Subject: Rack drive for our horn turret

Hello,

We build sausage clipping machines. A turret swings two filling horns half a turn, so that one can be loaded while the other fills. We need a pneumatic rack drive for it: a double-acting air cylinder that pushes and pulls a gear rack. We expect to take 200 a year, for new machines and spares.

The turret's pinion has 22 teeth, module 2.5, 20 degrees, 20 mm wide. Each stroke must turn it 180 degrees, within 2. It needs 800 N along the rack, both ways, at 6.5 bar. Clean, oil-free air at up to 8 bar comes through two 6 mm tubes. Our throttles hold the rack to 200 mm/s; the turret then brings 1.6 J to each end of travel. We want a million swings before the unit is opened.

The unit hangs from four M8 screws, 56 mm apart lengthwise and 44 mm across, under two rails. The rails leave a 25 mm gap for fittings and end 20 mm behind the rear screws. The pinion's axis lies above the rack, 128.75 mm ahead of the front screws and 1.5 mm below the rails.

Our guard bracket bolts to one side, 22 mm from the centre line, and can carry other things near the pinion. At 18.5 mm below the rails it has an M8 screw 23 mm and a 6 mm dowel 11 mm ahead of the front screws. At 62.5 mm below, it has M8 screws 37.5 and 8.5 mm and a 6 mm dowel 23 mm ahead. A soft 10 mm hose needs holding at the rear corner.

Drawn in, the unit may be 320 mm long, 70 mm wide and 90 mm high. One person changes it, so 2.5 kg at most. Rooms are damp and wiped down with neutral cleaner; grease must be NSF H1.

We aim at €450 each. You are a small pneumatics machine shop: there is no money for moulds or dies, and one fitter assembles with hand tools and an arbor press.

**Design reasoning**

### Half a turn, in newtons and millimetres

The pinion's pitch diameter is 22 × 2.5 = 55 mm, so half a turn needs π × 55 / 2 = 86.4 mm of rack.

The return stroke is the weaker one, because the rod takes area from the piston. With a 16 mm rod and 0.65 N/mm²:

- 40 mm bore: π/4 × (40² − 16²) × 0.65 = 686 N. Too little.
- 50 mm bore: 1,146 N back and 1,276 N out. Less a tenth for seal friction, 1,031 N is left on the return, 231 N above the load.

The bore is 50 mm. The teeth also part the mesh with 800 × tan 20° = 291 N, downward on the rack.

Below, x runs rearward from the body's front face, 32 mm ahead of the front screws. z runs up from the underside, 71 mm below the rails. The pinion's axis is then at x = −96.75, z = 69.5, and the rack's pitch line at z = 42.

### Layout choices

| Question | Taken | Alternative, and why it loses |
|---|---|---|
| Cylinder | own body | An ISO 15552 cylinder with a rack on its rod: about 106 + 86 + 37 + 116.5 = 345.5 mm, over the 320 mm limit |
| Body | one block that is also the barrel | Tube, two heads and tie rods: the rear mounting screws at x = 88 land on the tube, so a carrier must be added |
| Rack and rod | two pieces, screwed and pinned | One piece: a long bar turned down from 25 mm square, then ground and toothed; more machining against the €450 aim |
| End stops | polyurethane rings | Air cushions: a sleeve, seal and needle at each end, for only 1.6 J |
| Rack support | pad on the customer's bracket | Longer guide inside the body: see below |

### Finding the stroke inside the block

The bracket's face is 22 mm from the centre line, inside the bore's 25 mm radius. The bore must therefore begin behind the bracket. The rearmost bracket screw is at x = 23.5 and its 13 mm head reaches x = 30, so the side step ends there. The bore's floor is at 31.5.

The ledge left between step and bore is 1.5 mm thick and about 3 mm deep. At 8 bar it bends at 6 × (0.8 × 3² / 2) / 1.5² = 10 MPa.

The block is 143 mm long, which leaves 111.5 mm of bore. The cap's spigot takes 4.5, the piston 17 and the free height of two bumpers 4. The stroke is 86 mm, and the bumpers' give under air makes up the half turn.

The bracket's forward screw lies 5.5 mm ahead of the front face. A foot 12 mm long and 14.5 mm high carries it, 5 mm below the rack.

### Keeping the rack on the pinion

At full stroke the rod bush and the piston's guide ring are only 28.6 mm apart, while the mesh is 114.75 mm ahead of the bush. The pitch line is also 11.5 mm above the rod's axis. Unsupported, the ring would carry (291 × 114.75 + 800 × 11.5) / 28.6 = 1,490 N and the bush 1,780 N. At a friction of 0.05 to 0.1 that costs 160 to 330 N, which can use up the whole reserve.

Spending all the spare length, 37 mm, on a longer guide still leaves 650 and 940 N. A round piston could also still turn.

So we ask the customer for a pad or roller on the dowelled bracket, under the pinion, 0 to 0.05 mm below the rack's back at z = 19.5. At 800 N it takes up to 291 + 800 × 11.5 / 114.75 = 371 N, and about 1.8 kN at the 3.9 kN peak of a stop. Pad and pinion keep the rack square.

The rack is 116.5 mm long. Drawn in, the mesh is 94.25 mm ahead of its rear face; run out, 8.25 mm. The back stays flat over the pad throughout, and a 17 mm bevel at the nose leads the rack onto the pad during fitting.

### Stopping 1.6 J without metal contact

Each bumper has 393 mm² of face and is 5 mm thick. At a modulus of about 50 MPa it has 50 × 393 / 5 = 3.9 kN/mm. The turret's 1.6 J and the air at 8 bar (1,571 N) press it 1.4 mm of its free 2 mm. The peak is 5.4 kN at the bumper; less the air, the teeth see 3.9 kN.

- **One tooth**, loaded at its tip over 20 mm: 6 × 3,900 × 5.63 / (20 × 6.2²) = 171 MPa.
- **Cap screws:** 5.4 kN / 4 = 1.35 kN each, against 6 N·m / (0.2 × 6 mm) = 5 kN of preload.
- **Rack joint:** an M10 stud at 20 N·m pulls the rod's shoulder against the rack with 20 / (0.2 × 10 mm) = 10 kN. Drilling for the pin releases part of this; we estimate that at least 5.7 kN stays. The thread carries the drive, and the 6 mm pin stops it unscrewing.

### Air ways and fittings

Both elbows stand on the centre line, the front one in the gap between the rails and the rear one behind them. Rear air passes down the cap into a pocket that also clears the piston nut. Front air enters a lengthwise drilling above the rod, plugged at the front face. Shallow recesses let air past the seated bumpers.

At 200 mm/s the piston sweeps 393 cm³/s, which is 31 m/s in the elbows' 4 mm bore.

A rubber-lined loop clamp holds the customer's hose. There is no cable. The block's other flank has two blind M5 holes.

### Pieces cut from bar

At 200 a year without tooling money, every made piece is machined from stock. Seals, bush, elbows, pin and screws are bought.

| Piece | Material | Process, and what it asks |
|---|---|---|
| Block | aluminium 6061-T6 | milled, bored, honed to 50.05 mm; hard anodising closes it to 50.025 |
| End cap | aluminium 6061-T6 | milled; spigot and seal groove turned in one chucking |
| Rack | stainless 420 | sawn from 25 mm square bar, teeth cut across the full width, induction hardened |
| Piston rod | stainless 420 | turned, ground; pin hole reamed through its own rack |
| Piston | aluminium 6061-T6 | turned; grooves and hole in one chucking |
| Bumpers | polyurethane (TPU), 95 Shore A | turned from tube |

A stainless block would weigh about 2.3 kg alone, so the mass limit settles aluminium.

### Assembly and service

1. Press in the bush from the rear; fit the rod seal and plug from the front.
2. Screw the rack to the rod, have the machine shop drill and ream the pin hole through both, and press in the pin.
3. Feed the rod in from the front, with a sleeve over its stud.
4. Fit the dressed, greased piston from the rear and tighten its nut to 15 N·m.
5. Fit the cap, elbows and clamp.

To change seals, the fitter takes off the cap and nut. The piston comes out at the rear and the rod at the front. Rack and rod stay a pair.

### Check against the order

| Target | Verdict |
|---|---|
| 180° within 2° | met at nominal sizes: 179.2° with bumpers free, 180.8° pressed at 8 bar; whether the 0.6 mm left covers tolerances and bumper set is to be tested |
| 800 N both ways at 6.5 bar | open until the customer agrees to the pad; met with it: 1,031 − 0.2 × 371 = 957 N on the return after pad friction |
| Air at up to 8 bar | met for strength: 10 MPa in the thin ledge, against about 95 MPa in fatigue; leaks to be tested |
| 200 mm/s | 31 m/s of air in the elbows; to be tested under load |
| 1.6 J at each end | 1.4 of 2 mm used; to be tested |
| A million swings | to be tested |
| 320 × 70 × 90 mm | met: 283 × 61 × 80 mm |
| 2.5 kg | met: 1.96 kg estimated |
| Screws, dowels, pinion, tubes, hose | met: M8 at 56 × 44 mm, bracket holes at the ordered places, pitch line 27.5 mm below the pinion's axis, 6 mm elbows, 10 mm clamp |
| Damp rooms, neutral cleaner | anodised aluminium, stainless and nickel-plated brass outside; to be tested |
| NSF H1 grease | met: H1 grease in barrel, seals, guide ring and bush; its life is to be tested |
| 200 a year, no moulds or dies, one fitter | no moulds or dies: met, all made pieces are cut from stock; the pin hole must be drilled and reamed in the machine shop, and the hours for 200 worked out |
| €450 | not costed, which must be done before release; served by bar stock, bought seals, the single block and plain bumpers |

Weak spots:

- The unit depends on the customer's pad, which isn't in the model or agreed yet.
- The bumpers depend on the throttles, as there is no air cushion. Exhaust throttles can't slow the first stroke after the air was dumped, so we must ask the customer for a soft-start valve.
- At 5 bar the return gives 793 N after seal friction, so the full load is not available.
- The front mounting hole on the bracket's side leaves 1.9 mm of wall to the side step; its stress under screw preload has to be worked out.

One hazard we don't accept: the mesh is open, and the gap between rack and block closes from 88.5 to 2.5 mm on the return with over 1 kN. This need is missed so far: before release, the guard on the customer's bracket must be fixed and cover both through the whole stroke. We still have to work out with the customer its outline around the pinion, the pad and the rack's nose, which runs out to 205 mm ahead of the front face, and openings that keep fingers out of mesh and gap. The model doesn't have this guard.

design.py (build123d, millimetres) builds the pieces and their assembly, and ends with product, the parts list, where each made piece names the folder of its shop programs. Its other words: bodies: what moves as one, the first standing still; joins: how the copies of a body hold; joints: a tree, each at 0 in the pose drawn; flexible: thin and springy; stops: copies that meet at the end of a range; order: each copy with the way it comes from, and how far; show: about six seconds of the product at work; stands: false if it is held, hung or bolted down; mounted: what a wall, door or bench holds; part_of: the larger machine; carries: the load of its use; yearly: how many are made in a year; spec: the ratings, loads, sizes and flows of such a product; drives: what moves each axis; tools: tool points with their payload; tolerances: datums, sizes and fits that matter, by piece.

FILE: design.py
"""Double-acting air cylinder with a gear rack on its rod; it swings the horn turret of a sausage clipping machine.

x runs along the bore from the block's front face, z up from its underside. The rack is drawn in.
"""
from collections import namedtuple
from math import cos, pi, radians, sin, sqrt, tan

from build123d import *


# Holes: finished diameter and depth, the drill and its depth, the countersunk mouth, the pitch if tapped
Bore = namedtuple("Bore", "d depth drill drilled mouth pitch", defaults=[None])
DRILL_POINT = 140
G18_D, G18_PITCH = 9.728, 0.907  # ISO 228 G1/8

# Block
BLOCK_L = 143
SIDE = 61  # width and height of block and cap
AXIS_Z = SIDE / 2
FOOT_L, FOOT_H = 12, 14.5
LUG_W, LUG_H = 17, 10
LUG_X, LUG_PITCH = 32, 56
LUG_Y = (SIDE - LUG_W) / 2
LUGS = [(x, y) for x in (LUG_X, LUG_X + LUG_PITCH) for y in (-LUG_Y, LUG_Y)]
LUG_HOLE = Bore(8, 12, 6.8, 14, 8.6, 1.25)  # M8 for the host's screws, ending 1.9 short of the side step's wall
STEP_Y, STEP_L = -LUG_Y, 30  # a face for a bracket of the host
STEP_TOP_X = LUG_X - LUG_W / 2
STEP_SLOPE, STEP_R = 35, 8
STEP_KNEE_Z = SIDE - (STEP_L - STEP_TOP_X) / tan(radians(STEP_SLOPE))
ROW_PITCH = 44
ROW_LOW, ROW_HIGH = AXIS_Z - ROW_PITCH / 2, AXIS_Z + ROW_PITCH / 2
COLUMN_X, COLUMN_PITCH = 9, 14.5
STEP_SCREWS = [(COLUMN_X, ROW_HIGH), (COLUMN_X - COLUMN_PITCH, ROW_LOW), (COLUMN_X + COLUMN_PITCH, ROW_LOW)]
STEP_DOWELS = [(21, ROW_HIGH), (COLUMN_X, ROW_LOW)]
STEP_HOLE = Bore(8, 12, 6.8, 14.5, 8.6, 1.25)
DOWEL_HOLE = Bore(6, 10, 5.8, 11, 6.6)  # H7 for ISO 2338 dowels
FLANK_SCREWS = [(16, ROW_HIGH), (122.5, ROW_LOW)]
FLANK_HOLE = Bore(5, 8, 4.2, 10, 5.4, 0.8)
CLAMP_AT = (117, -LUG_Y)
CLAMP_HOLE = Bore(4, 9, 3.3, 10.5, 4.4, 0.7)

# Barrel and air ways
BORE_D, BORE_FLOOR = 50, 31.5
BARREL_D = BORE_D + 0.05  # honed within 0.015; the hard anodising closes it by 0.025, to 50 H9
LEAD_L, LEAD_ANGLE = 1, 30  # lead-ins of barrel and rod
LEAD_RISE = LEAD_L * tan(radians(LEAD_ANGLE))
ROD_D, ROD_PLAY = 16, 0.04
ROD_WAY_D = 16.6
BUSH_D, BUSH_L, BUSH_PRESS = 18, 20, 0.04  # an ISO 3547 bush in an H7 seat
BUSH_X = 8  # close behind the rod seal; the seat's free end holds grease
GLAND_D, GLAND_W = 22, 5  # groove of a 16 x 22 rod seal
GLAND_LIP_D, GLAND_LIP = 19, 1.5
CHAMFER, EDGE = 0.5, 0.3
SEAT_LEAD = 0.3  # left by a 118 degree point
SEAT_DRILL, SEAT_UNREAMED = BUSH_D - 0.25, 0.5
PORT_X = 19
PORT_HOLE = Bore(G18_D, 7.5, 8.8, 10.5, 10, G18_PITCH)
DUCT_Z = 49
DUCT_HOLE = Bore(8, 10.5, 7, BORE_FLOOR + 1, 8.6, 1)  # M8 x 1 for a DIN 906 plug; joins the front port to the bore
BYPASS_D, BYPASS_DEPTH, BYPASS_R = 11, 1.5, 16.5  # lets the air inside the seated bumper
PLUG_L, PLUG_SUNK, PLUG_KEY = 8, 0.5, 4  # its 1:16 taper wedges in the thread, with sealant; drawn straight

# End cap
CAP_T = 15
CAP_PATTERN = 48
CAP_SCREWS = [(y * CAP_PATTERN / 2, z * CAP_PATTERN / 2) for y, z in ((-1, -1), (1, -1), (1, 1), (-1, 1))]
CAP_SCREW, CAP_CLEAR_D = (6, 30, 10, 4), 6.6  # thread, length, across flats, head
CAP_HOLE = Bore(6, 15, 5, 16.5, 6.6, 1)
CAP_WASHER = (6.4, 12, 1.6)
SPIGOT_L, SPIGOT_D = 4.5, BORE_D - 0.1  # with room for the anodising of both
CAP_RING = (46, 2)
CAP_GROOVE_D, CAP_GROOVE_W, CAP_GROOVE_AT = 46.8, 2.6, 0.9
POCKET_D, POCKET_DEPTH = 21, 15  # room for the piston nut
CAP_DUCT_D, CAP_DUCT_L = 5, (SIDE - POCKET_D) / 2 + 2  # from the port into the pocket
VENT_W, VENT_DEPTH, VENT_R = 5, 1.5, 18  # lets the air past the bumper

# Piston
PISTON_D, PISTON_L = 49.6, 17
PISTON_HOLE_D = 11  # its O-ring clears the rod's thread
SEAL_ROOT_D, SEAL_GROOVE_W, SEAL_W = 42, 3.5, 3.25  # for 50 x 42 x 3.25 lip rings
SEAL_LAND = 1.1
GUIDE_ROOT_D, GUIDE_GROOVE_W, GUIDE_W, GUIDE_T = 46.86, 5.6, 5.5, 1.55  # guide strip at its full thickness
SEAL_PITCH = SEAL_GROOVE_W + SEAL_LAND
GUIDE_AT = SEAL_LAND + 2 * SEAL_PITCH  # behind both seals, as far from the rod bush as it can be
LIP_PRESS = 0.3
BUMPER_HOLE_D, BUMPER_T, BUMPER_SEAT = 24, 5, 3  # about 4 kN/mm; 1.6 J and the air at 8 bar take 1.4 of its free 2
RECESS_D, BARB, UNDERCUT_W, BUMPER_PLAY = 33, 0.5, 1.1, 0.1  # the bumper's rim snaps behind the recess's lip
BUMPER_D, RIM_D, RIM_T = RECESS_D - 2 * BUMPER_PLAY, RECESS_D + 2 * BARB, UNDERCUT_W - BUMPER_PLAY
UNDERCUT_D = RIM_D + 2 * BUMPER_PLAY
NUT_SEAT_D, NUT_SEAT = 21, 5
PISTON_RING = (11, 1.5)
PISTON_GROOVE_D, PISTON_GROOVE_W = 13.4, 2
PISTON_WEB = PISTON_L - BUMPER_SEAT - NUT_SEAT
PISTON_GROOVE_AT = BUMPER_SEAT + (PISTON_WEB - PISTON_GROOVE_W) / 2
BUMPER_PROUD = BUMPER_T - BUMPER_SEAT
PISTON_X = BLOCK_L - SPIGOT_L - BUMPER_PROUD - PISTON_L
STROKE = round(PISTON_X - BUMPER_PROUD - BORE_FLOOR, 1)  # 86, and each bumper gives 0.25 under air: half a turn of a 22-tooth pinion
NUT_WASHER = (10.5, 20, 2)

# Rack: module 2.5, 20 degrees, ISO 53 profile
MODULE, PRESSURE_ANGLE, TEETH = 2.5, 20, 15
PITCH = pi * MODULE
RACK_L, RACK_W, RACK_H = 116.5, 25, 25
RACK_GAP = 2.5  # from the block's front face
RACK_BACK = -11  # below the rod's axis
RACK_TOP = RACK_BACK + RACK_H
PITCH_LINE = RACK_TOP - MODULE
TOOTH_DEPTH = 2.25 * MODULE
NOSE_BEVEL = 17
CREST_R, ROOT_R = 0.5, 0.6
SOCKET = Bore(12, 24, 11.8, 25, 13)  # H7, centres the rod
SOCKET_THREAD = Bore(10, 40, 8.5, 43, 11, 1.5)  # M10 beyond the socket, draws the rack onto the rod's shoulder
PIN_D, PIN_L, PIN_AT, PIN_MOUTH = 6, 24, 16.5, 7.2
PIN_OVER, PIN_HOLE_D = 0.008, PIN_D - 0.01  # the middle of m6, in one hole reamed undersize, H6, through rack and rod
PIN_DRILL = PIN_D - 0.2
MESH_X = -RACK_GAP - 12 * PITCH  # the host's pinion and backing pad: over the flat back all through the stroke

# Piston rod
ROD_L = RACK_GAP + PISTON_X + BUMPER_SEAT  # between its shoulders
TENON_D, TENON_L, TENON_END = SOCKET.d - 0.04, 23, 37  # the plain length, and the end of its stud
JOURNAL_D = PISTON_HOLE_D - 0.03
STUD_D, STUD_PITCH, STUD_L = SOCKET_THREAD.d, SOCKET_THREAD.pitch, 24
RELIEF_D, RELIEF_W = 7.7, 3
RELIEF_AT = PISTON_WEB + NUT_WASHER[2] - RELIEF_W  # the whole nut stands on thread

# Push-in swivel elbow, G1/8 for 6 mm tube
STEM_L, STEM_BORE = 5.5, 4.5
SWIVEL_D, SWIVEL_BEAD_D, SWIVEL_FOOT = 6.5, 7.3, 1.5
FLANGE_D, FLANGE_T = 13.6, 1.5
STEM_AF, STEM_H = 13, 5.5
STEM_RING = (10, 1)
ELBOW_D, ELBOW_H, UPRIGHT_D = 8.2, 14, 7.4
SEAM_W, SEAM_DEPTH = 0.8, 0.35  # where the sleeve meets the elbow
SLEEVE_D, SLEEVE_FROM, SLEEVE_STEP, SLEEVE_TO = 10.6, 6, 10.5, 15
NOSE_D, ELBOW_REACH = 10, 17.2
TUBE_D = 6

# Loop clamp, DIN 3016-1, 10 mm with a 9 mm band; drawn down by its screw, the loop is oval
LOOP_H, LOOP_STRETCH, LOOP_AT, LOOP_SLOPE = 9, 1.3, 13.9, 70
BAND_W, BAND_T = 9, 0.8
LINING_W, LINING_T, LINING_LIP, LINING_GAP, LINING_FROM = 12, 1, 0.9, 5, 5.5
LINING_R = 0.8
LOOP_R = LOOP_H / 2 + LINING_T  # inside of the band
LOOP_Z = LOOP_R + BAND_T + LINING_LIP
CLAMP_SCREW = (4, 10, 7, 2.8)
CLAMP_WASHER = (4.3, 9, 0.8)

UP = (Align.CENTER, Align.CENTER, Align.MIN)
DOWN = (Align.CENTER, Align.CENTER, Align.MAX)


def on_axis(x, y=0, z=0, way=1):
    """Lays a round piece's z along the bore, toward the rear (way 1) or the front (way -1)."""
    return Location((x, y, AXIS_Z + z), (0, 90 * way, 0))


def half_section(*points):
    """The (radius, z) outline of a round piece."""
    with BuildSketch(Plane.XZ) as section:
        with BuildLine():
            Polyline(*points, close=True)
        make_face()
    return section.sketch


def drilled(hole):
    """What drill, countersink and tap or reamer take out, from z = 0 downward."""
    r, core, mouth = hole.d / 2, hole.drill / 2, hole.mouth / 2
    point = core / tan(radians(DRILL_POINT / 2))
    with BuildPart() as cut:
        revolve(half_section((0, 0), (mouth, 0), (r, r - mouth), (r, -hole.depth), (core, -hole.depth),
                             (core, -hole.drilled), (0, -hole.drilled - point)), Axis.Z)
    return cut.part


def step_outline():
    """The side step in x and z."""
    with BuildSketch() as outline:
        with BuildLine():
            Polyline((-FOOT_L, 0), (STEP_L, 0), (STEP_L, STEP_KNEE_Z), (STEP_TOP_X, SIDE), (-FOOT_L, SIDE), close=True)
        make_face()
        fillet(outline.vertices().sort_by_distance((STEP_L, STEP_KNEE_Z, 0))[0], STEP_R)
    return outline.sketch


def make_block():
    with BuildPart() as block:
        with BuildSketch(Plane.XZ):
            Rectangle(BLOCK_L, SIDE, align=Align.MIN)
            Rectangle(FOOT_L, FOOT_H, align=(Align.MAX, Align.MIN))
        extrude(amount=SIDE / 2, both=True)
        extrude(Plane.XZ.offset(-STEP_Y) * step_outline(), amount=SIDE / 2 + STEP_Y, dir=(0, -1, 0), mode=Mode.SUBTRACT)

        with BuildSketch(Plane.XY.offset(SIDE)):
            with Locations(*LUGS):
                Circle(LUG_W / 2)
            with Locations(*[(x, y * (1 + LUG_W / 4 / LUG_Y)) for x, y in LUGS]):
                Rectangle(LUG_W, LUG_W / 2)
        extrude(amount=LUG_H)
        ends = block.faces().sort_by(Axis.X)
        chamfer(ends[0].edges() + ends[-1].edges() + block.edges().group_by(Axis.Z)[-1], EDGE)

        # Barrel, bush seat and seal groove, on one axis
        r, seat, way, lip = BARREL_D / 2, BUSH_D / 2, ROD_WAY_D / 2, GLAND_LIP_D / 2
        barrel = half_section(
            (0, 0), (lip + CHAMFER, 0), (lip, CHAMFER), (lip, GLAND_LIP), (GLAND_D / 2, GLAND_LIP),
            (GLAND_D / 2, GLAND_LIP + GLAND_W), (way, GLAND_LIP + GLAND_W), (way, BUSH_X),
            (SEAT_DRILL / 2, BUSH_X), (SEAT_DRILL / 2, BUSH_X + SEAT_UNREAMED), (seat, BUSH_X + SEAT_UNREAMED),
            (seat, BORE_FLOOR - SEAT_LEAD), (seat + CHAMFER, BORE_FLOOR), (r, BORE_FLOOR), (r, BLOCK_L - LEAD_L),
            (r + LEAD_RISE, BLOCK_L), (0, BLOCK_L))
        revolve(on_axis(0) * barrel, Axis((0, 0, AXIS_Z), (1, 0, 0)), mode=Mode.SUBTRACT)
        with Locations(on_axis(BORE_FLOOR, 0, BYPASS_R)):
            Cylinder(BYPASS_D / 2, BYPASS_DEPTH, align=DOWN, mode=Mode.SUBTRACT)

        for hole, outward, places in (
            (LUG_HOLE, (0, 0, 1), [(x, y, SIDE + LUG_H) for x, y in LUGS]),
            (PORT_HOLE, (0, 0, 1), [(PORT_X, 0, SIDE)]),
            (CLAMP_HOLE, (0, 0, 1), [(*CLAMP_AT, SIDE)]),
            (STEP_HOLE, (0, -1, 0), [(x, STEP_Y, z) for x, z in STEP_SCREWS]),
            (DOWEL_HOLE, (0, -1, 0), [(x, STEP_Y, z) for x, z in STEP_DOWELS]),
            (FLANK_HOLE, (0, 1, 0), [(x, SIDE / 2, z) for x, z in FLANK_SCREWS]),
            (DUCT_HOLE, (-1, 0, 0), [(0, 0, DUCT_Z)]),
            (CAP_HOLE, (1, 0, 0), [(BLOCK_L, y, AXIS_Z + z) for y, z in CAP_SCREWS]),
        ):
            cut = drilled(hole)
            with Locations(*[Plane(place, z_dir=outward) for place in places]):
                add(cut, mode=Mode.SUBTRACT)
    return block.part


def make_end_cap():
    """About z, the joint face at z = 0 and the spigot below it; the port looks toward -x."""
    r, root = SPIGOT_D / 2, CAP_GROOVE_D / 2
    groove_end = CAP_GROOVE_AT + CAP_GROOVE_W
    with BuildPart() as cap:
        with BuildSketch():
            Rectangle(SIDE, SIDE)
            with Locations(*CAP_SCREWS):
                Circle(CAP_CLEAR_D / 2, mode=Mode.SUBTRACT)
        extrude(amount=CAP_T)
        chamfer(cap.edges().filter_by(GeomType.LINE).filter_by(Plane.XY), EDGE)
        revolve(half_section((0, 0), (r, 0), (r, -CAP_GROOVE_AT), (root, -CAP_GROOVE_AT), (root, -groove_end),
                             (r, -groove_end), (r, EDGE - SPIGOT_L), (r - EDGE, -SPIGOT_L), (0, -SPIGOT_L)), Axis.Z)
        with BuildSketch(Plane.XY.offset(-SPIGOT_L)):
            Circle(POCKET_D / 2)
        extrude(amount=POCKET_DEPTH, mode=Mode.SUBTRACT)
        with BuildSketch(Plane.XY.offset(-SPIGOT_L)):
            SlotCenterToCenter(2 * VENT_R, VENT_W)
        extrude(amount=VENT_DEPTH, mode=Mode.SUBTRACT)
        port = drilled(PORT_HOLE)
        with Locations(Plane((-SIDE / 2, 0, CAP_T / 2), z_dir=(-1, 0, 0))):
            add(port, mode=Mode.SUBTRACT)
            Cylinder(CAP_DUCT_D / 2, CAP_DUCT_L, align=DOWN, mode=Mode.SUBTRACT)
    return cap.part


def make_rack():
    """The rod's axis is x, the rear face at x = 0."""
    flank = tan(radians(PRESSURE_ANGLE))
    mouth, root = PITCH / 4 + MODULE * flank, PITCH / 4 - 1.25 * MODULE * flank
    with BuildPart() as rack:
        with BuildSketch(Plane.XZ) as side_view:
            with BuildLine():
                Polyline((0, RACK_BACK), (0, RACK_TOP), (-RACK_L, RACK_TOP), (-RACK_L, RACK_BACK + NOSE_BEVEL),
                         (NOSE_BEVEL - RACK_L, RACK_BACK), close=True)
            make_face()
            with Locations(*[(-k * PITCH, RACK_TOP) for k in range(TEETH + 1)]):
                Polygon((-mouth, 0), (-root, -TOOTH_DEPTH), (root, -TOOTH_DEPTH), (mouth, 0), align=None, mode=Mode.SUBTRACT)
            fillet(side_view.vertices().group_by(Axis.Y)[-1], CREST_R)
            fillet(side_view.vertices().group_by(Axis.Y)[2].sort_by(Axis.X)[:-1], ROOT_R)
        extrude(amount=RACK_W / 2, both=True)
        socket, thread = drilled(SOCKET), drilled(SOCKET_THREAD)
        with Locations(Plane.YZ):
            add(socket, mode=Mode.SUBTRACT)
            add(thread, mode=Mode.SUBTRACT)
        with Locations(*[Plane((-PIN_AT, side * RACK_W / 2, 0), z_dir=(0, side, 0)) for side in (-1, 1)]):
            CounterSinkHole(PIN_HOLE_D / 2, PIN_MOUTH / 2, RACK_W / 2, 90)
    return rack.part


def rod_end(journal_d, relief, end):
    """(radius, distance from the shoulder) along a journal, its thread relief and its M10 stud."""
    journal, neck, stud = journal_d / 2, RELIEF_D / 2, STUD_D / 2
    return [(journal, 0), (journal, relief - (journal - stud)), (stud, relief), (neck, relief), (neck, relief + RELIEF_W),
            (stud, relief + RELIEF_W), (stud, end - 1), (stud - 1, end)]


def rod_front():
    """(radius, z) from the end of the rack's stud to the running face; the rack's shoulder is z = 0."""
    r = (ROD_D - ROD_PLAY) / 2
    return [*[(radius, -z) for radius, z in rod_end(TENON_D, TENON_L, TENON_END)[::-1]], (r - EDGE, 0), (r, EDGE)]


def rod_rear():
    """(radius, z) from the running face, with its lead-in for the seal, to the end of the piston's stud."""
    r = (ROD_D - ROD_PLAY) / 2
    return [(r, ROD_L - LEAD_L), (r - LEAD_RISE, ROD_L), *[(radius, ROD_L + z) for radius, z in rod_end(JOURNAL_D, RELIEF_AT, STUD_L)]]


def make_piston_rod():
    with BuildPart() as rod:
        revolve(half_section((0, -TENON_END), *rod_front(), *rod_rear(), (0, ROD_L + STUD_L)), Axis.Z)
        with Locations(Plane((0, 0, -PIN_AT), z_dir=(0, 1, 0))):
            Cylinder(PIN_HOLE_D / 2, ROD_D, mode=Mode.SUBTRACT)
    return rod.part


def piston_grooves():
    """Root diameter, start and width of each outside groove."""
    return [(SEAL_ROOT_D, SEAL_LAND, SEAL_GROOVE_W),
            (SEAL_ROOT_D, SEAL_LAND + SEAL_PITCH, SEAL_GROOVE_W),
            (GUIDE_ROOT_D, GUIDE_AT, GUIDE_GROOVE_W)]


def make_piston():
    """The front face is z = 0."""
    r, hole, recess, seat = PISTON_D / 2, PISTON_HOLE_D / 2, RECESS_D / 2, NUT_SEAT_D / 2
    with BuildPart() as piston:
        revolve(half_section(
            (hole + EDGE, BUMPER_SEAT), (recess, BUMPER_SEAT), (recess, BARB), (recess + BARB, 0), (r - EDGE, 0), (r, EDGE),
            (r, PISTON_L - EDGE), (r - EDGE, PISTON_L), (recess + BARB, PISTON_L), (recess, PISTON_L - BARB),
            (recess, PISTON_L - BUMPER_SEAT), (seat, PISTON_L - BUMPER_SEAT), (seat, PISTON_L - NUT_SEAT),
            (hole, PISTON_L - NUT_SEAT), (hole, BUMPER_SEAT + EDGE)), Axis.Z)
        for root_d, start, width in piston_grooves():
            revolve(half_section((root_d / 2, start), (r, start), (r, start + width), (root_d / 2, start + width)), Axis.Z, mode=Mode.SUBTRACT)
        with Locations((0, 0, PISTON_GROOVE_AT)):
            Cylinder(PISTON_GROOVE_D / 2, PISTON_GROOVE_W, align=UP, mode=Mode.SUBTRACT)
        with Locations((0, 0, BUMPER_SEAT - UNDERCUT_W), (0, 0, PISTON_L - BUMPER_SEAT)):
            Cylinder(UNDERCUT_D / 2, UNDERCUT_W, align=UP, mode=Mode.SUBTRACT)
    return piston.part


def make_bumper():
    """Its rim stands on z = 0."""
    with BuildPart() as bumper:
        Cylinder(BUMPER_D / 2, BUMPER_T, align=UP)
        Cylinder(RIM_D / 2, RIM_T, align=UP)
        Hole(BUMPER_HOLE_D / 2)
    return bumper.part


# Bought parts


def make_ring(bore, outside, thickness):
    with BuildPart() as ring:
        with BuildSketch():
            Circle(outside / 2)
            Circle(bore / 2, mode=Mode.SUBTRACT)
        extrude(amount=thickness)
    return ring.part


def make_rod_bush():
    """Wrapped from PTFE-lined bronze strip; its butt joint is left out"""
    with BuildPart() as bush:
        add(make_ring(ROD_D, BUSH_D + BUSH_PRESS, BUSH_L))
        chamfer(bush.edges().filter_by(GeomType.CIRCLE).group_by(SortBy.RADIUS)[0], 0.2)
        seat = bush.faces().filter_by(GeomType.CYLINDER).sort_by(SortBy.AREA)[-1]
        chamfer(seat.edges().filter_by(GeomType.CIRCLE), 1, tan(radians(20)), reference=seat)
    return bush.part


def make_o_ring(bore, cord):
    with BuildPart() as ring:
        Torus((bore + cord) / 2, cord / 2)
    return ring.part


def make_piston_seal():
    """The heel on z = 0, the lips toward +z, drawn free."""
    root, wall = SEAL_ROOT_D / 2, BORE_D / 2
    with BuildPart() as seal:
        revolve(half_section((root, 0), (wall - 0.3, 0), (wall + LIP_PRESS, SEAL_W - 0.5), (wall - 0.6, SEAL_W), (wall - 1.4, 1.4),
                             (root + 1.4, 1.4), (root + 0.6, SEAL_W), (root - LIP_PRESS, SEAL_W - 0.5)), Axis.Z)
    return seal.part


def make_rod_seal():
    """The block's front face is z = 0: the wiper looks out, the sealing lips in."""
    rod, groove, heel, end = ROD_D / 2, GLAND_D / 2, GLAND_LIP, GLAND_LIP + GLAND_W - 0.3
    with BuildPart() as seal:
        revolve(half_section((rod - 0.2, -0.5), (rod + 0.6, -0.5), (GLAND_LIP_D / 2 - 0.2, heel), (groove, heel),
                             (groove + LIP_PRESS, end - 0.5), (groove - 0.6, end), (groove - 1.2, heel + 2.5), (rod + 1.2, heel + 2.5),
                             (rod + 0.6, end), (rod - LIP_PRESS, end - 0.5), (rod + 0.3, heel)), Axis.Z)
    return seal.part


def make_guide_ring():
    with BuildPart() as ring:
        add(make_ring(GUIDE_ROOT_D, GUIDE_ROOT_D + 2 * GUIDE_T, GUIDE_W))
        Box(BORE_D, 1.5, GUIDE_W, align=(Align.MAX, Align.CENTER, Align.MIN), mode=Mode.SUBTRACT)
    return ring.part


def hexagon(across_flats, height, foot=True):
    """A head or nut on z = 0, with its corners turned off at 30 degrees."""
    flat, corner = across_flats / 2 - 0.02, across_flats / sqrt(3) + 0.02
    drop = (corner - flat) * tan(radians(30))
    under = [(flat, 0), (corner, drop)] if foot else [(corner, 0)]
    with BuildPart() as head:
        with BuildSketch():
            RegularPolygon(across_flats / 2, 6, major_radius=False)
        extrude(amount=height)
        revolve(half_section((0, 0), *under, (corner, height - drop), (flat, height), (0, height)), Axis.Z, mode=Mode.INTERSECT)
    return head.part


def make_hex_screw(d, length, across_flats, head):
    with BuildPart() as screw:
        Cylinder(d / 2, length, align=DOWN)
        chamfer(screw.edges().sort_by(Axis.Z)[0], d / 10)
        add(hexagon(across_flats, head))
    return screw.part


def make_piston_nut():
    with BuildPart() as nut:
        add(hexagon(16, 8.4))
        revolve(half_section((0, 8.4), (7.5, 8.4), (7.5, 10.3), (6.4, 11.4), (0, 11.4)), Axis.Z)
        Hole(STUD_D / 2)
    return nut.part


def make_plug():
    with BuildPart() as plug:
        Cylinder(DUCT_HOLE.d / 2, PLUG_L, align=DOWN)
        chamfer(plug.edges().filter_by(GeomType.CIRCLE), 0.6)
        with BuildSketch():
            RegularPolygon(PLUG_KEY / 2, 6, major_radius=False)
        extrude(amount=-PLUG_KEY, mode=Mode.SUBTRACT)
    return plug.part


def make_cross_pin():
    """The M4 pulling thread opens at the top; it is drawn at its core"""
    with BuildPart() as pin:
        Cylinder((PIN_D + PIN_OVER) / 2, PIN_L)
        chamfer(pin.edges().filter_by(GeomType.CIRCLE), 0.3)
        with Locations((0, 0, PIN_L / 2)):
            CounterSinkHole(1.65, 2.15, 10, 90)
    return pin.part


def swivel_section():
    """The elbow's neck, which a bead keeps in the stem."""
    neck, bead = SWIVEL_D / 2, SWIVEL_BEAD_D / 2
    return half_section((0, SWIVEL_FOOT), (bead, SWIVEL_FOOT), (bead, SWIVEL_FOOT + 1), (neck, SWIVEL_FOOT + 1), (neck, STEM_H), (0, STEM_H))


def make_elbow_stem():
    """The port's face is z = 0."""
    bore, cord = STEM_RING
    with BuildPart() as stem:
        revolve(half_section((0, -STEM_L), (G18_D / 2 - 0.5, -STEM_L), (G18_D / 2, 0.5 - STEM_L), (G18_D / 2, 0.8 * cord),
                             (bore / 2 + 1.2 * cord, 0.8 * cord), (bore / 2 + 1.2 * cord, 0), (FLANGE_D / 2, 0), (FLANGE_D / 2, FLANGE_T), (0, FLANGE_T)), Axis.Z)
        nut = hexagon(STEM_AF, STEM_H - FLANGE_T)
        with Locations(Location((0, 0, FLANGE_T), (0, 0, 30))):
            add(nut)
        Hole(STEM_BORE / 2)
        revolve(swivel_section(), Axis.Z, mode=Mode.SUBTRACT)
    return stem.part


def make_elbow_body():
    """Swivels on the stem; the mouth looks toward +x."""
    arm = Plane((0, 0, ELBOW_H), z_dir=(1, 0, 0))
    r, sleeve, nose = ELBOW_D / 2, SLEEVE_D / 2, NOSE_D / 2
    with BuildPart() as elbow:
        revolve(swivel_section(), Axis.Z)
        with Locations((0, 0, STEM_H)):
            Cylinder(UPRIGHT_D / 2, ELBOW_H - STEM_H, align=UP)
        with Locations((0, 0, ELBOW_H)):
            Sphere(r + 0.05, rotation=(0, 45, 0))
        revolve(arm * half_section((0, 0), (r, 0), (r, SLEEVE_FROM - SEAM_W), (r - SEAM_DEPTH, SLEEVE_FROM - SEAM_W / 2), (r - SEAM_DEPTH, SLEEVE_FROM),
                                   (sleeve - 0.6, SLEEVE_FROM), (sleeve, SLEEVE_FROM + 0.8), (sleeve, SLEEVE_STEP),
                                   (nose, SLEEVE_STEP + 0.3), (nose, SLEEVE_TO), (0, SLEEVE_TO)), Axis(arm.origin, arm.z_dir))
        Cylinder(STEM_BORE / 2, ELBOW_H + 2.2, align=UP, mode=Mode.SUBTRACT)
        revolve(arm * half_section((0, 0), (2, 0), (2, 3), (TUBE_D / 2, 3), (TUBE_D / 2, SLEEVE_STEP), (TUBE_D / 2 + 1, SLEEVE_STEP),
                                   (TUBE_D / 2 + 1, SLEEVE_TO), (0, SLEEVE_TO)), Axis(arm.origin, arm.z_dir), mode=Mode.SUBTRACT)
    return elbow.part


def make_release_ring():
    """The collet that grips the tube, along z from the stem's axis."""
    r, nose = TUBE_D / 2, NOSE_D / 2
    with BuildPart() as ring:
        revolve(half_section((r, SLEEVE_STEP), (r + 1, SLEEVE_STEP), (r + 1, ELBOW_REACH - 1.3), (nose, ELBOW_REACH - 1.3), (nose, ELBOW_REACH - 0.4),
                             (nose - 0.4, ELBOW_REACH), (r + 0.4, ELBOW_REACH), (r, ELBOW_REACH - 0.4)), Axis.Z)
    return ring.part


def loop_outline(grow):
    """The clamp's loop in x and z, grown from the inside of the band; it runs out toward the screw."""
    r, slope = LOOP_R + grow, radians(LOOP_SLOPE)
    tip, low, back = (LOOP_AT - r / tan(slope / 2), LOOP_Z - r), LOOP_Z - r, LOOP_AT + LOOP_STRETCH
    shoulder = (LOOP_AT - r * sin(slope), LOOP_Z + r * cos(slope))
    with BuildSketch(Plane.XZ) as outline:
        with BuildLine():
            Polyline(shoulder, tip, (back, low))
            ThreePointArc((back, low), (back + r, LOOP_Z), (back, LOOP_Z + r))
            Line((back, LOOP_Z + r), (LOOP_AT, LOOP_Z + r))
            RadiusArc((LOOP_AT, LOOP_Z + r), shoulder, -r)
        make_face()
    return outline.sketch


def make_clamp_band():
    """The screw's axis is z, the block's face z = 0; both tabs lie under the screw."""
    with BuildPart() as band:
        extrude(loop_outline(BAND_T), amount=BAND_W / 2, both=True)
        with BuildSketch():
            Circle(BAND_W / 2)
            Rectangle(LINING_FROM, BAND_W, align=(Align.MIN, Align.CENTER))
            Circle(CLAMP_WASHER[0] / 2, mode=Mode.SUBTRACT)
        extrude(amount=2 * BAND_T)
        extrude(loop_outline(0), amount=BAND_W / 2, both=True, mode=Mode.SUBTRACT)
    return band.part


def make_clamp_lining():
    """A channel of rubber inside the band, with a lip round each edge."""
    outside, band = loop_outline(BAND_T + LINING_LIP), loop_outline(BAND_T)
    with BuildPart() as lining:
        extrude(outside, amount=LINING_W / 2, both=True)
        extrude(outside, amount=LINING_GAP / 2, both=True, mode=Mode.SUBTRACT)
        fillet(lining.edges().filter_by(Plane.XZ), LINING_R)
        extrude(band, amount=BAND_W / 2, both=True, mode=Mode.SUBTRACT)
        extrude(loop_outline(0), amount=BAND_W / 2, both=True)
        extrude(loop_outline(-LINING_T), amount=LINING_W / 2, both=True, mode=Mode.SUBTRACT)
        split(bisect_by=Plane.YZ.offset(LINING_FROM))
    return lining.part


PORTS = [Location((PORT_X, 0, SIDE)), Location((BLOCK_L + CAP_T / 2, 0, SIDE), (0, 0, 180))]
CAP_BACK = BLOCK_L + CAP_T
NUT_X = PISTON_X + PISTON_L - NUT_SEAT

if __name__ == "__main__":
    piston_seal, bumper = make_piston_seal(), make_bumper()
    cap_screw, cap_washer = make_hex_screw(*CAP_SCREW), make_ring(*CAP_WASHER)
    stem, elbow, release_ring, stem_ring = make_elbow_stem(), make_elbow_body(), make_release_ring(), make_o_ring(*STEM_RING)
    assembly = Compound(children=[
        Location() * make_block(),  # Block-1
        on_axis(BLOCK_L) * make_end_cap(),  # End cap-1
        on_axis(BUSH_X) * make_rod_bush(),  # Rod bush-1
        on_axis(0) * make_rod_seal(),  # Rod seal-1
        on_axis(BLOCK_L - CAP_GROOVE_AT - CAP_GROOVE_W / 2) * make_o_ring(*CAP_RING),  # Cap O-ring-1
        *[on_axis(CAP_BACK, y, z) * cap_washer for y, z in CAP_SCREWS],  # Cap washer
        *[on_axis(CAP_BACK + CAP_WASHER[2], y, z) * cap_screw for y, z in CAP_SCREWS],  # Cap screw
        on_axis(PLUG_SUNK, 0, DUCT_Z - AXIS_Z, -1) * make_plug(),  # Plug-1
        *[port * stem for port in PORTS],  # Elbow stem
        *[port * elbow for port in PORTS],  # Elbow body
        *[port * Location((0, 0, ELBOW_H), (0, 90, 0)) * release_ring for port in PORTS],  # Release ring
        *[port * Location((0, 0, 0.4 * STEM_RING[1])) * stem_ring for port in PORTS],  # Elbow O-ring
        Location((*CLAMP_AT, SIDE)) * make_clamp_band(),  # Clamp band-1
        Location((*CLAMP_AT, SIDE)) * make_clamp_lining(),  # Clamp lining-1
        Location((*CLAMP_AT, SIDE + 2 * BAND_T)) * make_ring(*CLAMP_WASHER),  # Clamp washer-1
        Location((*CLAMP_AT, SIDE + 2 * BAND_T + CLAMP_WASHER[2])) * make_hex_screw(*CLAMP_SCREW),  # Clamp screw-1
        on_axis(-RACK_GAP) * make_piston_rod(),  # Piston rod-1
        on_axis(PISTON_X) * make_piston(),  # Piston-1
        on_axis(PISTON_X + PISTON_GROOVE_AT + PISTON_GROOVE_W / 2) * make_o_ring(*PISTON_RING),  # Piston O-ring-1
        on_axis(PISTON_X + SEAL_LAND + SEAL_GROOVE_W, way=-1) * piston_seal,  # Piston seal-1
        on_axis(PISTON_X + SEAL_LAND + SEAL_PITCH) * piston_seal,  # Piston seal-2
        on_axis(PISTON_X + GUIDE_AT + (GUIDE_GROOVE_W - GUIDE_W) / 2) * make_guide_ring(),  # Guide ring-1
        on_axis(PISTON_X + BUMPER_SEAT, way=-1) * bumper,  # Bumper-1
        on_axis(PISTON_X + PISTON_L - BUMPER_SEAT) * bumper,  # Bumper-2
        on_axis(NUT_X) * make_ring(*NUT_WASHER),  # Piston washer-1
        on_axis(NUT_X + NUT_WASHER[2]) * make_piston_nut(),  # Piston nut-1
        Location((-RACK_GAP, 0, AXIS_Z)) * make_rack(),  # Rack-1
        Location((-RACK_GAP - PIN_AT, 0, AXIS_Z), (-90, 0, 0)) * make_cross_pin(),  # Cross pin-1
    ])

ELBOW = "push-in swivel elbow G1/8 for 6 mm tube, nickel-plated brass, 16 bar"
CLAMP = "rubber-lined loop clamp DIN 3016-1 10/9 W4"
OUT, BACK, ABOVE, BELOW = [-1, 0, 0], [1, 0, 0], [0, 0, 1], [0, 0, -1]
TOOTH = [MESH_X, 0, AXIS_Z + PITCH_LINE]
LOAD, RATED = 800, 1030
PARTING = round(LOAD * tan(radians(PRESSURE_ANGLE)))

product = {
    "name": "Pneumatic rack cylinder for a filling-horn turret",
    "yearly": 200,
    "part_of": "sausage clipping machine",
    "stands": False,
    "mounted": ["Block-1"],
    "pieces": {
        "Block": {"folder": "block", "material": "aluminium 6061-T6", "finish": "#adadb1 anodised"},
        "End cap": {"folder": "end_cap", "material": "aluminium 6061-T6", "finish": "black anodised"},
        "Rack": {"folder": "rack", "material": "stainless steel 420", "finish": "stainless steel",
                 "threads": [{"male": False, "d": STUD_D, "pitch": STUD_PITCH, "from": [-SOCKET.drilled, 0, 0], "to": [-SOCKET_THREAD.depth, 0, 0]}]},
        "Piston rod": {"folder": "piston_rod", "material": "stainless steel 420", "finish": "stainless steel",
                       "threads": [{"male": True, "d": STUD_D, "pitch": STUD_PITCH, "from": [0, 0, start], "to": [0, 0, end]}
                                   for start, end in ((-TENON_END, -TENON_L - RELIEF_W), (ROD_L + STUD_L, ROD_L + RELIEF_AT + RELIEF_W))]},
        "Piston": {"folder": "piston", "material": "aluminium 6061-T6", "finish": "aluminium"},
        "Bumper": {"folder": "bumper", "material": "TPU", "finish": "yellow rubber"},  # 95 Shore A
        "Rod bush": {"bought": "wrapped plain bush ISO 3547 16x18x20, lead-free PTFE lining on bronze", "material": "phosphor bronze", "finish": "bronze"},
        "Rod seal": {"bought": "pneumatic rod seal and wiper 16x22x5, polyurethane", "material": "TPU", "finish": "green rubber"},
        "Piston seal": {"bought": "pneumatic piston lip seal 50x42x3.25, polyurethane", "material": "TPU", "finish": "black rubber"},
        "Guide ring": {"bought": "split piston guide ring 5.5x1.55 for a 50 bore, filled PTFE", "material": "PTFE", "finish": "white plastic", "flexible": True},
        "Cap O-ring": {"bought": "ORING 46x2", "material": "rubber NBR"},
        "Piston O-ring": {"bought": "ORING 11x1.5", "material": "rubber NBR"},
        "Elbow O-ring": {"bought": "ORING 10x1", "material": "rubber NBR"},
        "Piston washer": {"bought": "ISO7089 M10", "material": "stainless steel 304", "finish": "stainless steel"},
        "Piston nut": {"bought": "ISO7040 M10", "material": "stainless steel 304", "finish": "stainless steel"},
        "Cross pin": {"bought": "pull dowel pin ISO 8733 6 m6 x 24", "material": "stainless steel 303", "finish": "stainless steel"},
        "Cap screw": {"bought": "ISO4017 M6x30", "material": "stainless steel 304", "finish": "stainless steel"},
        "Cap washer": {"bought": "ISO7089 M6", "material": "stainless steel 304", "finish": "stainless steel"},
        "Plug": {"bought": "taper socket plug DIN 906 M8x1, coated with sealant", "material": "stainless steel 304", "finish": "stainless steel",
                 "threads": [{"male": True, "d": DUCT_HOLE.d, "pitch": DUCT_HOLE.pitch, "from": [0, 0, 0], "to": [0, 0, -PLUG_L]}]},
        "Elbow stem": {"bought": ELBOW, "material": "brass CW617N", "finish": "nickel",
                       "threads": [{"male": True, "d": G18_D, "pitch": G18_PITCH, "from": [0, 0, 0], "to": [0, 0, -STEM_L]}]},
        "Elbow body": {"bought": ELBOW, "material": "brass CW617N", "finish": "nickel"},
        "Release ring": {"bought": ELBOW, "material": "brass CW617N", "finish": "nickel"},
        "Clamp band": {"bought": CLAMP, "material": "stainless steel 304", "finish": "stainless steel"},
        "Clamp lining": {"bought": CLAMP, "material": "rubber EPDM", "finish": "black rubber"},
        "Clamp washer": {"bought": "ISO7089 M4", "material": "stainless steel 304", "finish": "stainless steel"},
        "Clamp screw": {"bought": "ISO4017 M4x10", "material": "stainless steel 304", "finish": "stainless steel"},
    },
    "bodies": {
        "block": ["Block-1"],
        "rack": ["Rack-1", "Cross pin-1", "Piston rod-1", "Piston-1", "Piston O-ring-1", "Piston seal-1", "Piston seal-2",
                 "Guide ring-1", "Bumper-1", "Bumper-2", "Piston washer-1", "Piston nut-1"],
    },
    # The rack's thread carries the drive, and the pin locks it against turning.
    # Sealant in the rack's socket and thread locker on the cap screws (6 N m) and the clamp screw are not listed
    "joins": [
        ["Rod bush-1", "Block-1", "press"],
        ["Cross pin-1", "Rack-1", "press"],
        ["Cross pin-1", "Piston rod-1", "press"],
        ["Bumper-1", "Piston-1", "snap"],
        ["Bumper-2", "Piston-1", "snap"],
    ],
    "tolerances": {"Piston rod": {"features": [{"at": [0, 0, -PIN_AT], "d": PIN_HOLE_D, "size": "H6"}]}, "together": [["Rack", "Piston rod"]]},
    # The round piston can also turn until the host's pinion holds the rack square, and the elbows swivel; only the slide is listed
    "joints": [{"name": "stroke", "type": "slide", "on": "block", "moves": "rack", "at": [0, 0, AXIS_Z], "axis": OUT, "range": [0, STROKE]}],
    "stops": [
        {"joint": "stroke", "at": 0, "between": ["Bumper-2", "End cap-1"]},
        {"joint": "stroke", "at": STROKE, "between": ["Bumper-1", "Block-1"]},
    ],
    # Supply: filtered air at 6.5 to 8 bar from the host's 5/2 valve, through two 6 mm tubes; the host's stop button dumps it. Nothing is electric.
    # The rear elbow runs the rack out, the front one draws it in. The host's exhaust throttles hold it to 200 mm/s, and 1.6 J at the bumpers.
    # The ring side of the piston gives 1145 N at 6.5 bar, of which the load is 70%, and 1410 N at 8 bar; the seals take a tenth.
    # It runs down to 5 bar, but not with the full load.
    # Barrel, seals, guide ring and bush are greased for life with NSF H1 grease, so the air needs no oil.
    "drives": [{"joint": "stroke", "by": ["Block-1", "Piston-1"], "rated": RATED, "peak": 1270, "speed": 200, "brake": False}],
    # The tool point is the mesh with the host's pinion (module 2.5, 22 teeth, its axis 27.5 above the pitch line).
    # The host must back the rack there, by a pad or roller that is dowelled to the side step and set 0 to 0.05 under the back (z = 19.5)
    "tools": [{"on": "Rack-1", "at": TOOTH, "payload_kg": 80}],
    "carries": [{"on": ["Rack-1"], "newtons": LOAD, "way": BACK}, {"on": ["Rack-1"], "newtons": LOAD, "way": OUT},
                {"on": ["Rack-1"], "newtons": PARTING, "way": BELOW}],
    "order": [
        {"put": ["Block-1"]},
        {"put": ["Rod bush-1"], "from": BACK, "travel": 140},
        {"put": ["Rod seal-1"], "from": OUT, "travel": 25},  # greased, with the bush and the room behind it
        {"put": ["Plug-1"], "from": OUT, "travel": 25},
        {"group": "rod", "steps": [
            {"put": ["Piston rod-1"]},
            {"put": ["Rack-1"], "from": OUT, "travel": 45},  # 20 N m, the rod held in a collet; the tenon is then drilled and reamed through the rack's hole
            {"put": ["Cross pin-1"], "from": [0, -1, 0], "travel": 45},  # greased, the ram on its closed end
        ]},
        {"put": ["@rod"], "from": OUT, "travel": 155},  # a sleeve over the stud spares the seal
        {"group": "piston", "steps": [
            {"put": ["Piston-1"]},
            {"put": ["Piston O-ring-1"], "from": OUT, "travel": 15},
            {"put": ["Piston seal-1"], "from": OUT, "travel": 15},
            {"put": ["Piston seal-2"], "from": BACK, "travel": 20},
            {"put": ["Guide ring-1"], "from": BACK, "travel": 15},
            {"put": ["Bumper-1"], "from": OUT, "travel": 10},
            {"put": ["Bumper-2"], "from": BACK, "travel": 10},
        ]},
        {"put": ["@piston"], "from": BACK, "travel": 35},  # greased, into the greased barrel
        {"put": ["Piston washer-1"], "from": BACK, "travel": 25},
        {"put": ["Piston nut-1"], "from": BACK, "travel": 25},  # 15 N m, the rod held by the rack
        {"group": "cap", "steps": [{"put": ["End cap-1"]}, {"put": ["Cap O-ring-1"], "from": OUT, "travel": 10}]},
        {"put": ["@cap"], "from": BACK, "travel": 20},
        {"put": [f"Cap washer-{k}" for k in (1, 2, 3, 4)], "from": BACK, "travel": 10},
        {"put": [f"Cap screw-{k}" for k in (1, 2, 3, 4)], "from": BACK, "travel": 30},
        # Each elbow comes with its O-ring on; here the ring is a step of its own
        {"group": "front elbow", "steps": [{"put": ["Elbow stem-1", "Elbow body-1", "Release ring-1"]}, {"put": ["Elbow O-ring-1"], "from": BELOW, "travel": 10}]},
        {"put": ["@front elbow"], "from": ABOVE, "travel": 20},
        {"group": "rear elbow", "steps": [{"put": ["Elbow stem-2", "Elbow body-2", "Release ring-2"]}, {"put": ["Elbow O-ring-2"], "from": BELOW, "travel": 10}]},
        {"put": ["@rear elbow"], "from": ABOVE, "travel": 20},
        {"put": ["Clamp band-1", "Clamp lining-1"], "from": ABOVE, "travel": 25},
        {"put": ["Clamp washer-1"], "from": ABOVE, "travel": 25},
        {"put": ["Clamp screw-1"], "from": ABOVE, "travel": 30},
    ],
    "show": [
        {"move": {"stroke": STROKE}, "seconds": 1.2},
        {"move": {"stroke": STROKE}, "seconds": 0.5},
        {"move": {"stroke": 0}, "seconds": 1.2},
        {"move": {"stroke": 0}, "seconds": 0.5},
        {"move": {"stroke": STROKE}, "seconds": 1.2},
        {"move": {"stroke": 0}, "seconds": 1.2},
    ],
    "spec": {
        "grams": 1960,
        "size": [283, 61, 80],
        "mates": [["Block-1", "M8"], ["Block-1", "G1/8"], ["End cap-1", "G1/8"],
                  ["Rack-1", "pinion, module 2.5, 22 teeth"], ["Rack-1", "backing pad under the pinion"]],
        "work": [{"drive": "stroke", "by": "fluid", "out": "stroke", "travel": STROKE, "newtons": LOAD, "rated": RATED}],
        "loads": [
            {"in": "Block-1", "bar": 8},
            {"in": "End cap-1", "bar": 8},
            {"on": "Rack-1", "newtons": 1570, "way": BACK, "at": TOOTH},  # stalled at 8 bar
            {"on": "Rack-1", "newtons": 3900, "way": BACK, "at": TOOTH},  # the turret, braked by a bumper
            {"on": "Rack-1", "newtons": PARTING, "way": BELOW, "at": TOOTH},  # the force that parts the teeth, should the host's pad be worn
            {"on": "Rack-1", "newtons": 250, "way": BELOW, "at": TOOTH},  # a hand leaning on the rack, off the machine
        ],
        "flows": [
            {"of": "air", "bar": 8, "in": [PORT_X + SLEEVE_TO, 0, SIDE + ELBOW_H], "out": [BORE_FLOOR + 5, 0, DUCT_Z], "bore": 4},
            {"of": "air", "bar": 8, "in": [BLOCK_L + CAP_T / 2 - SLEEVE_TO, 0, SIDE + ELBOW_H], "out": [BLOCK_L + 7, 0, AXIS_Z], "bore": 4},
        ],
    },
}
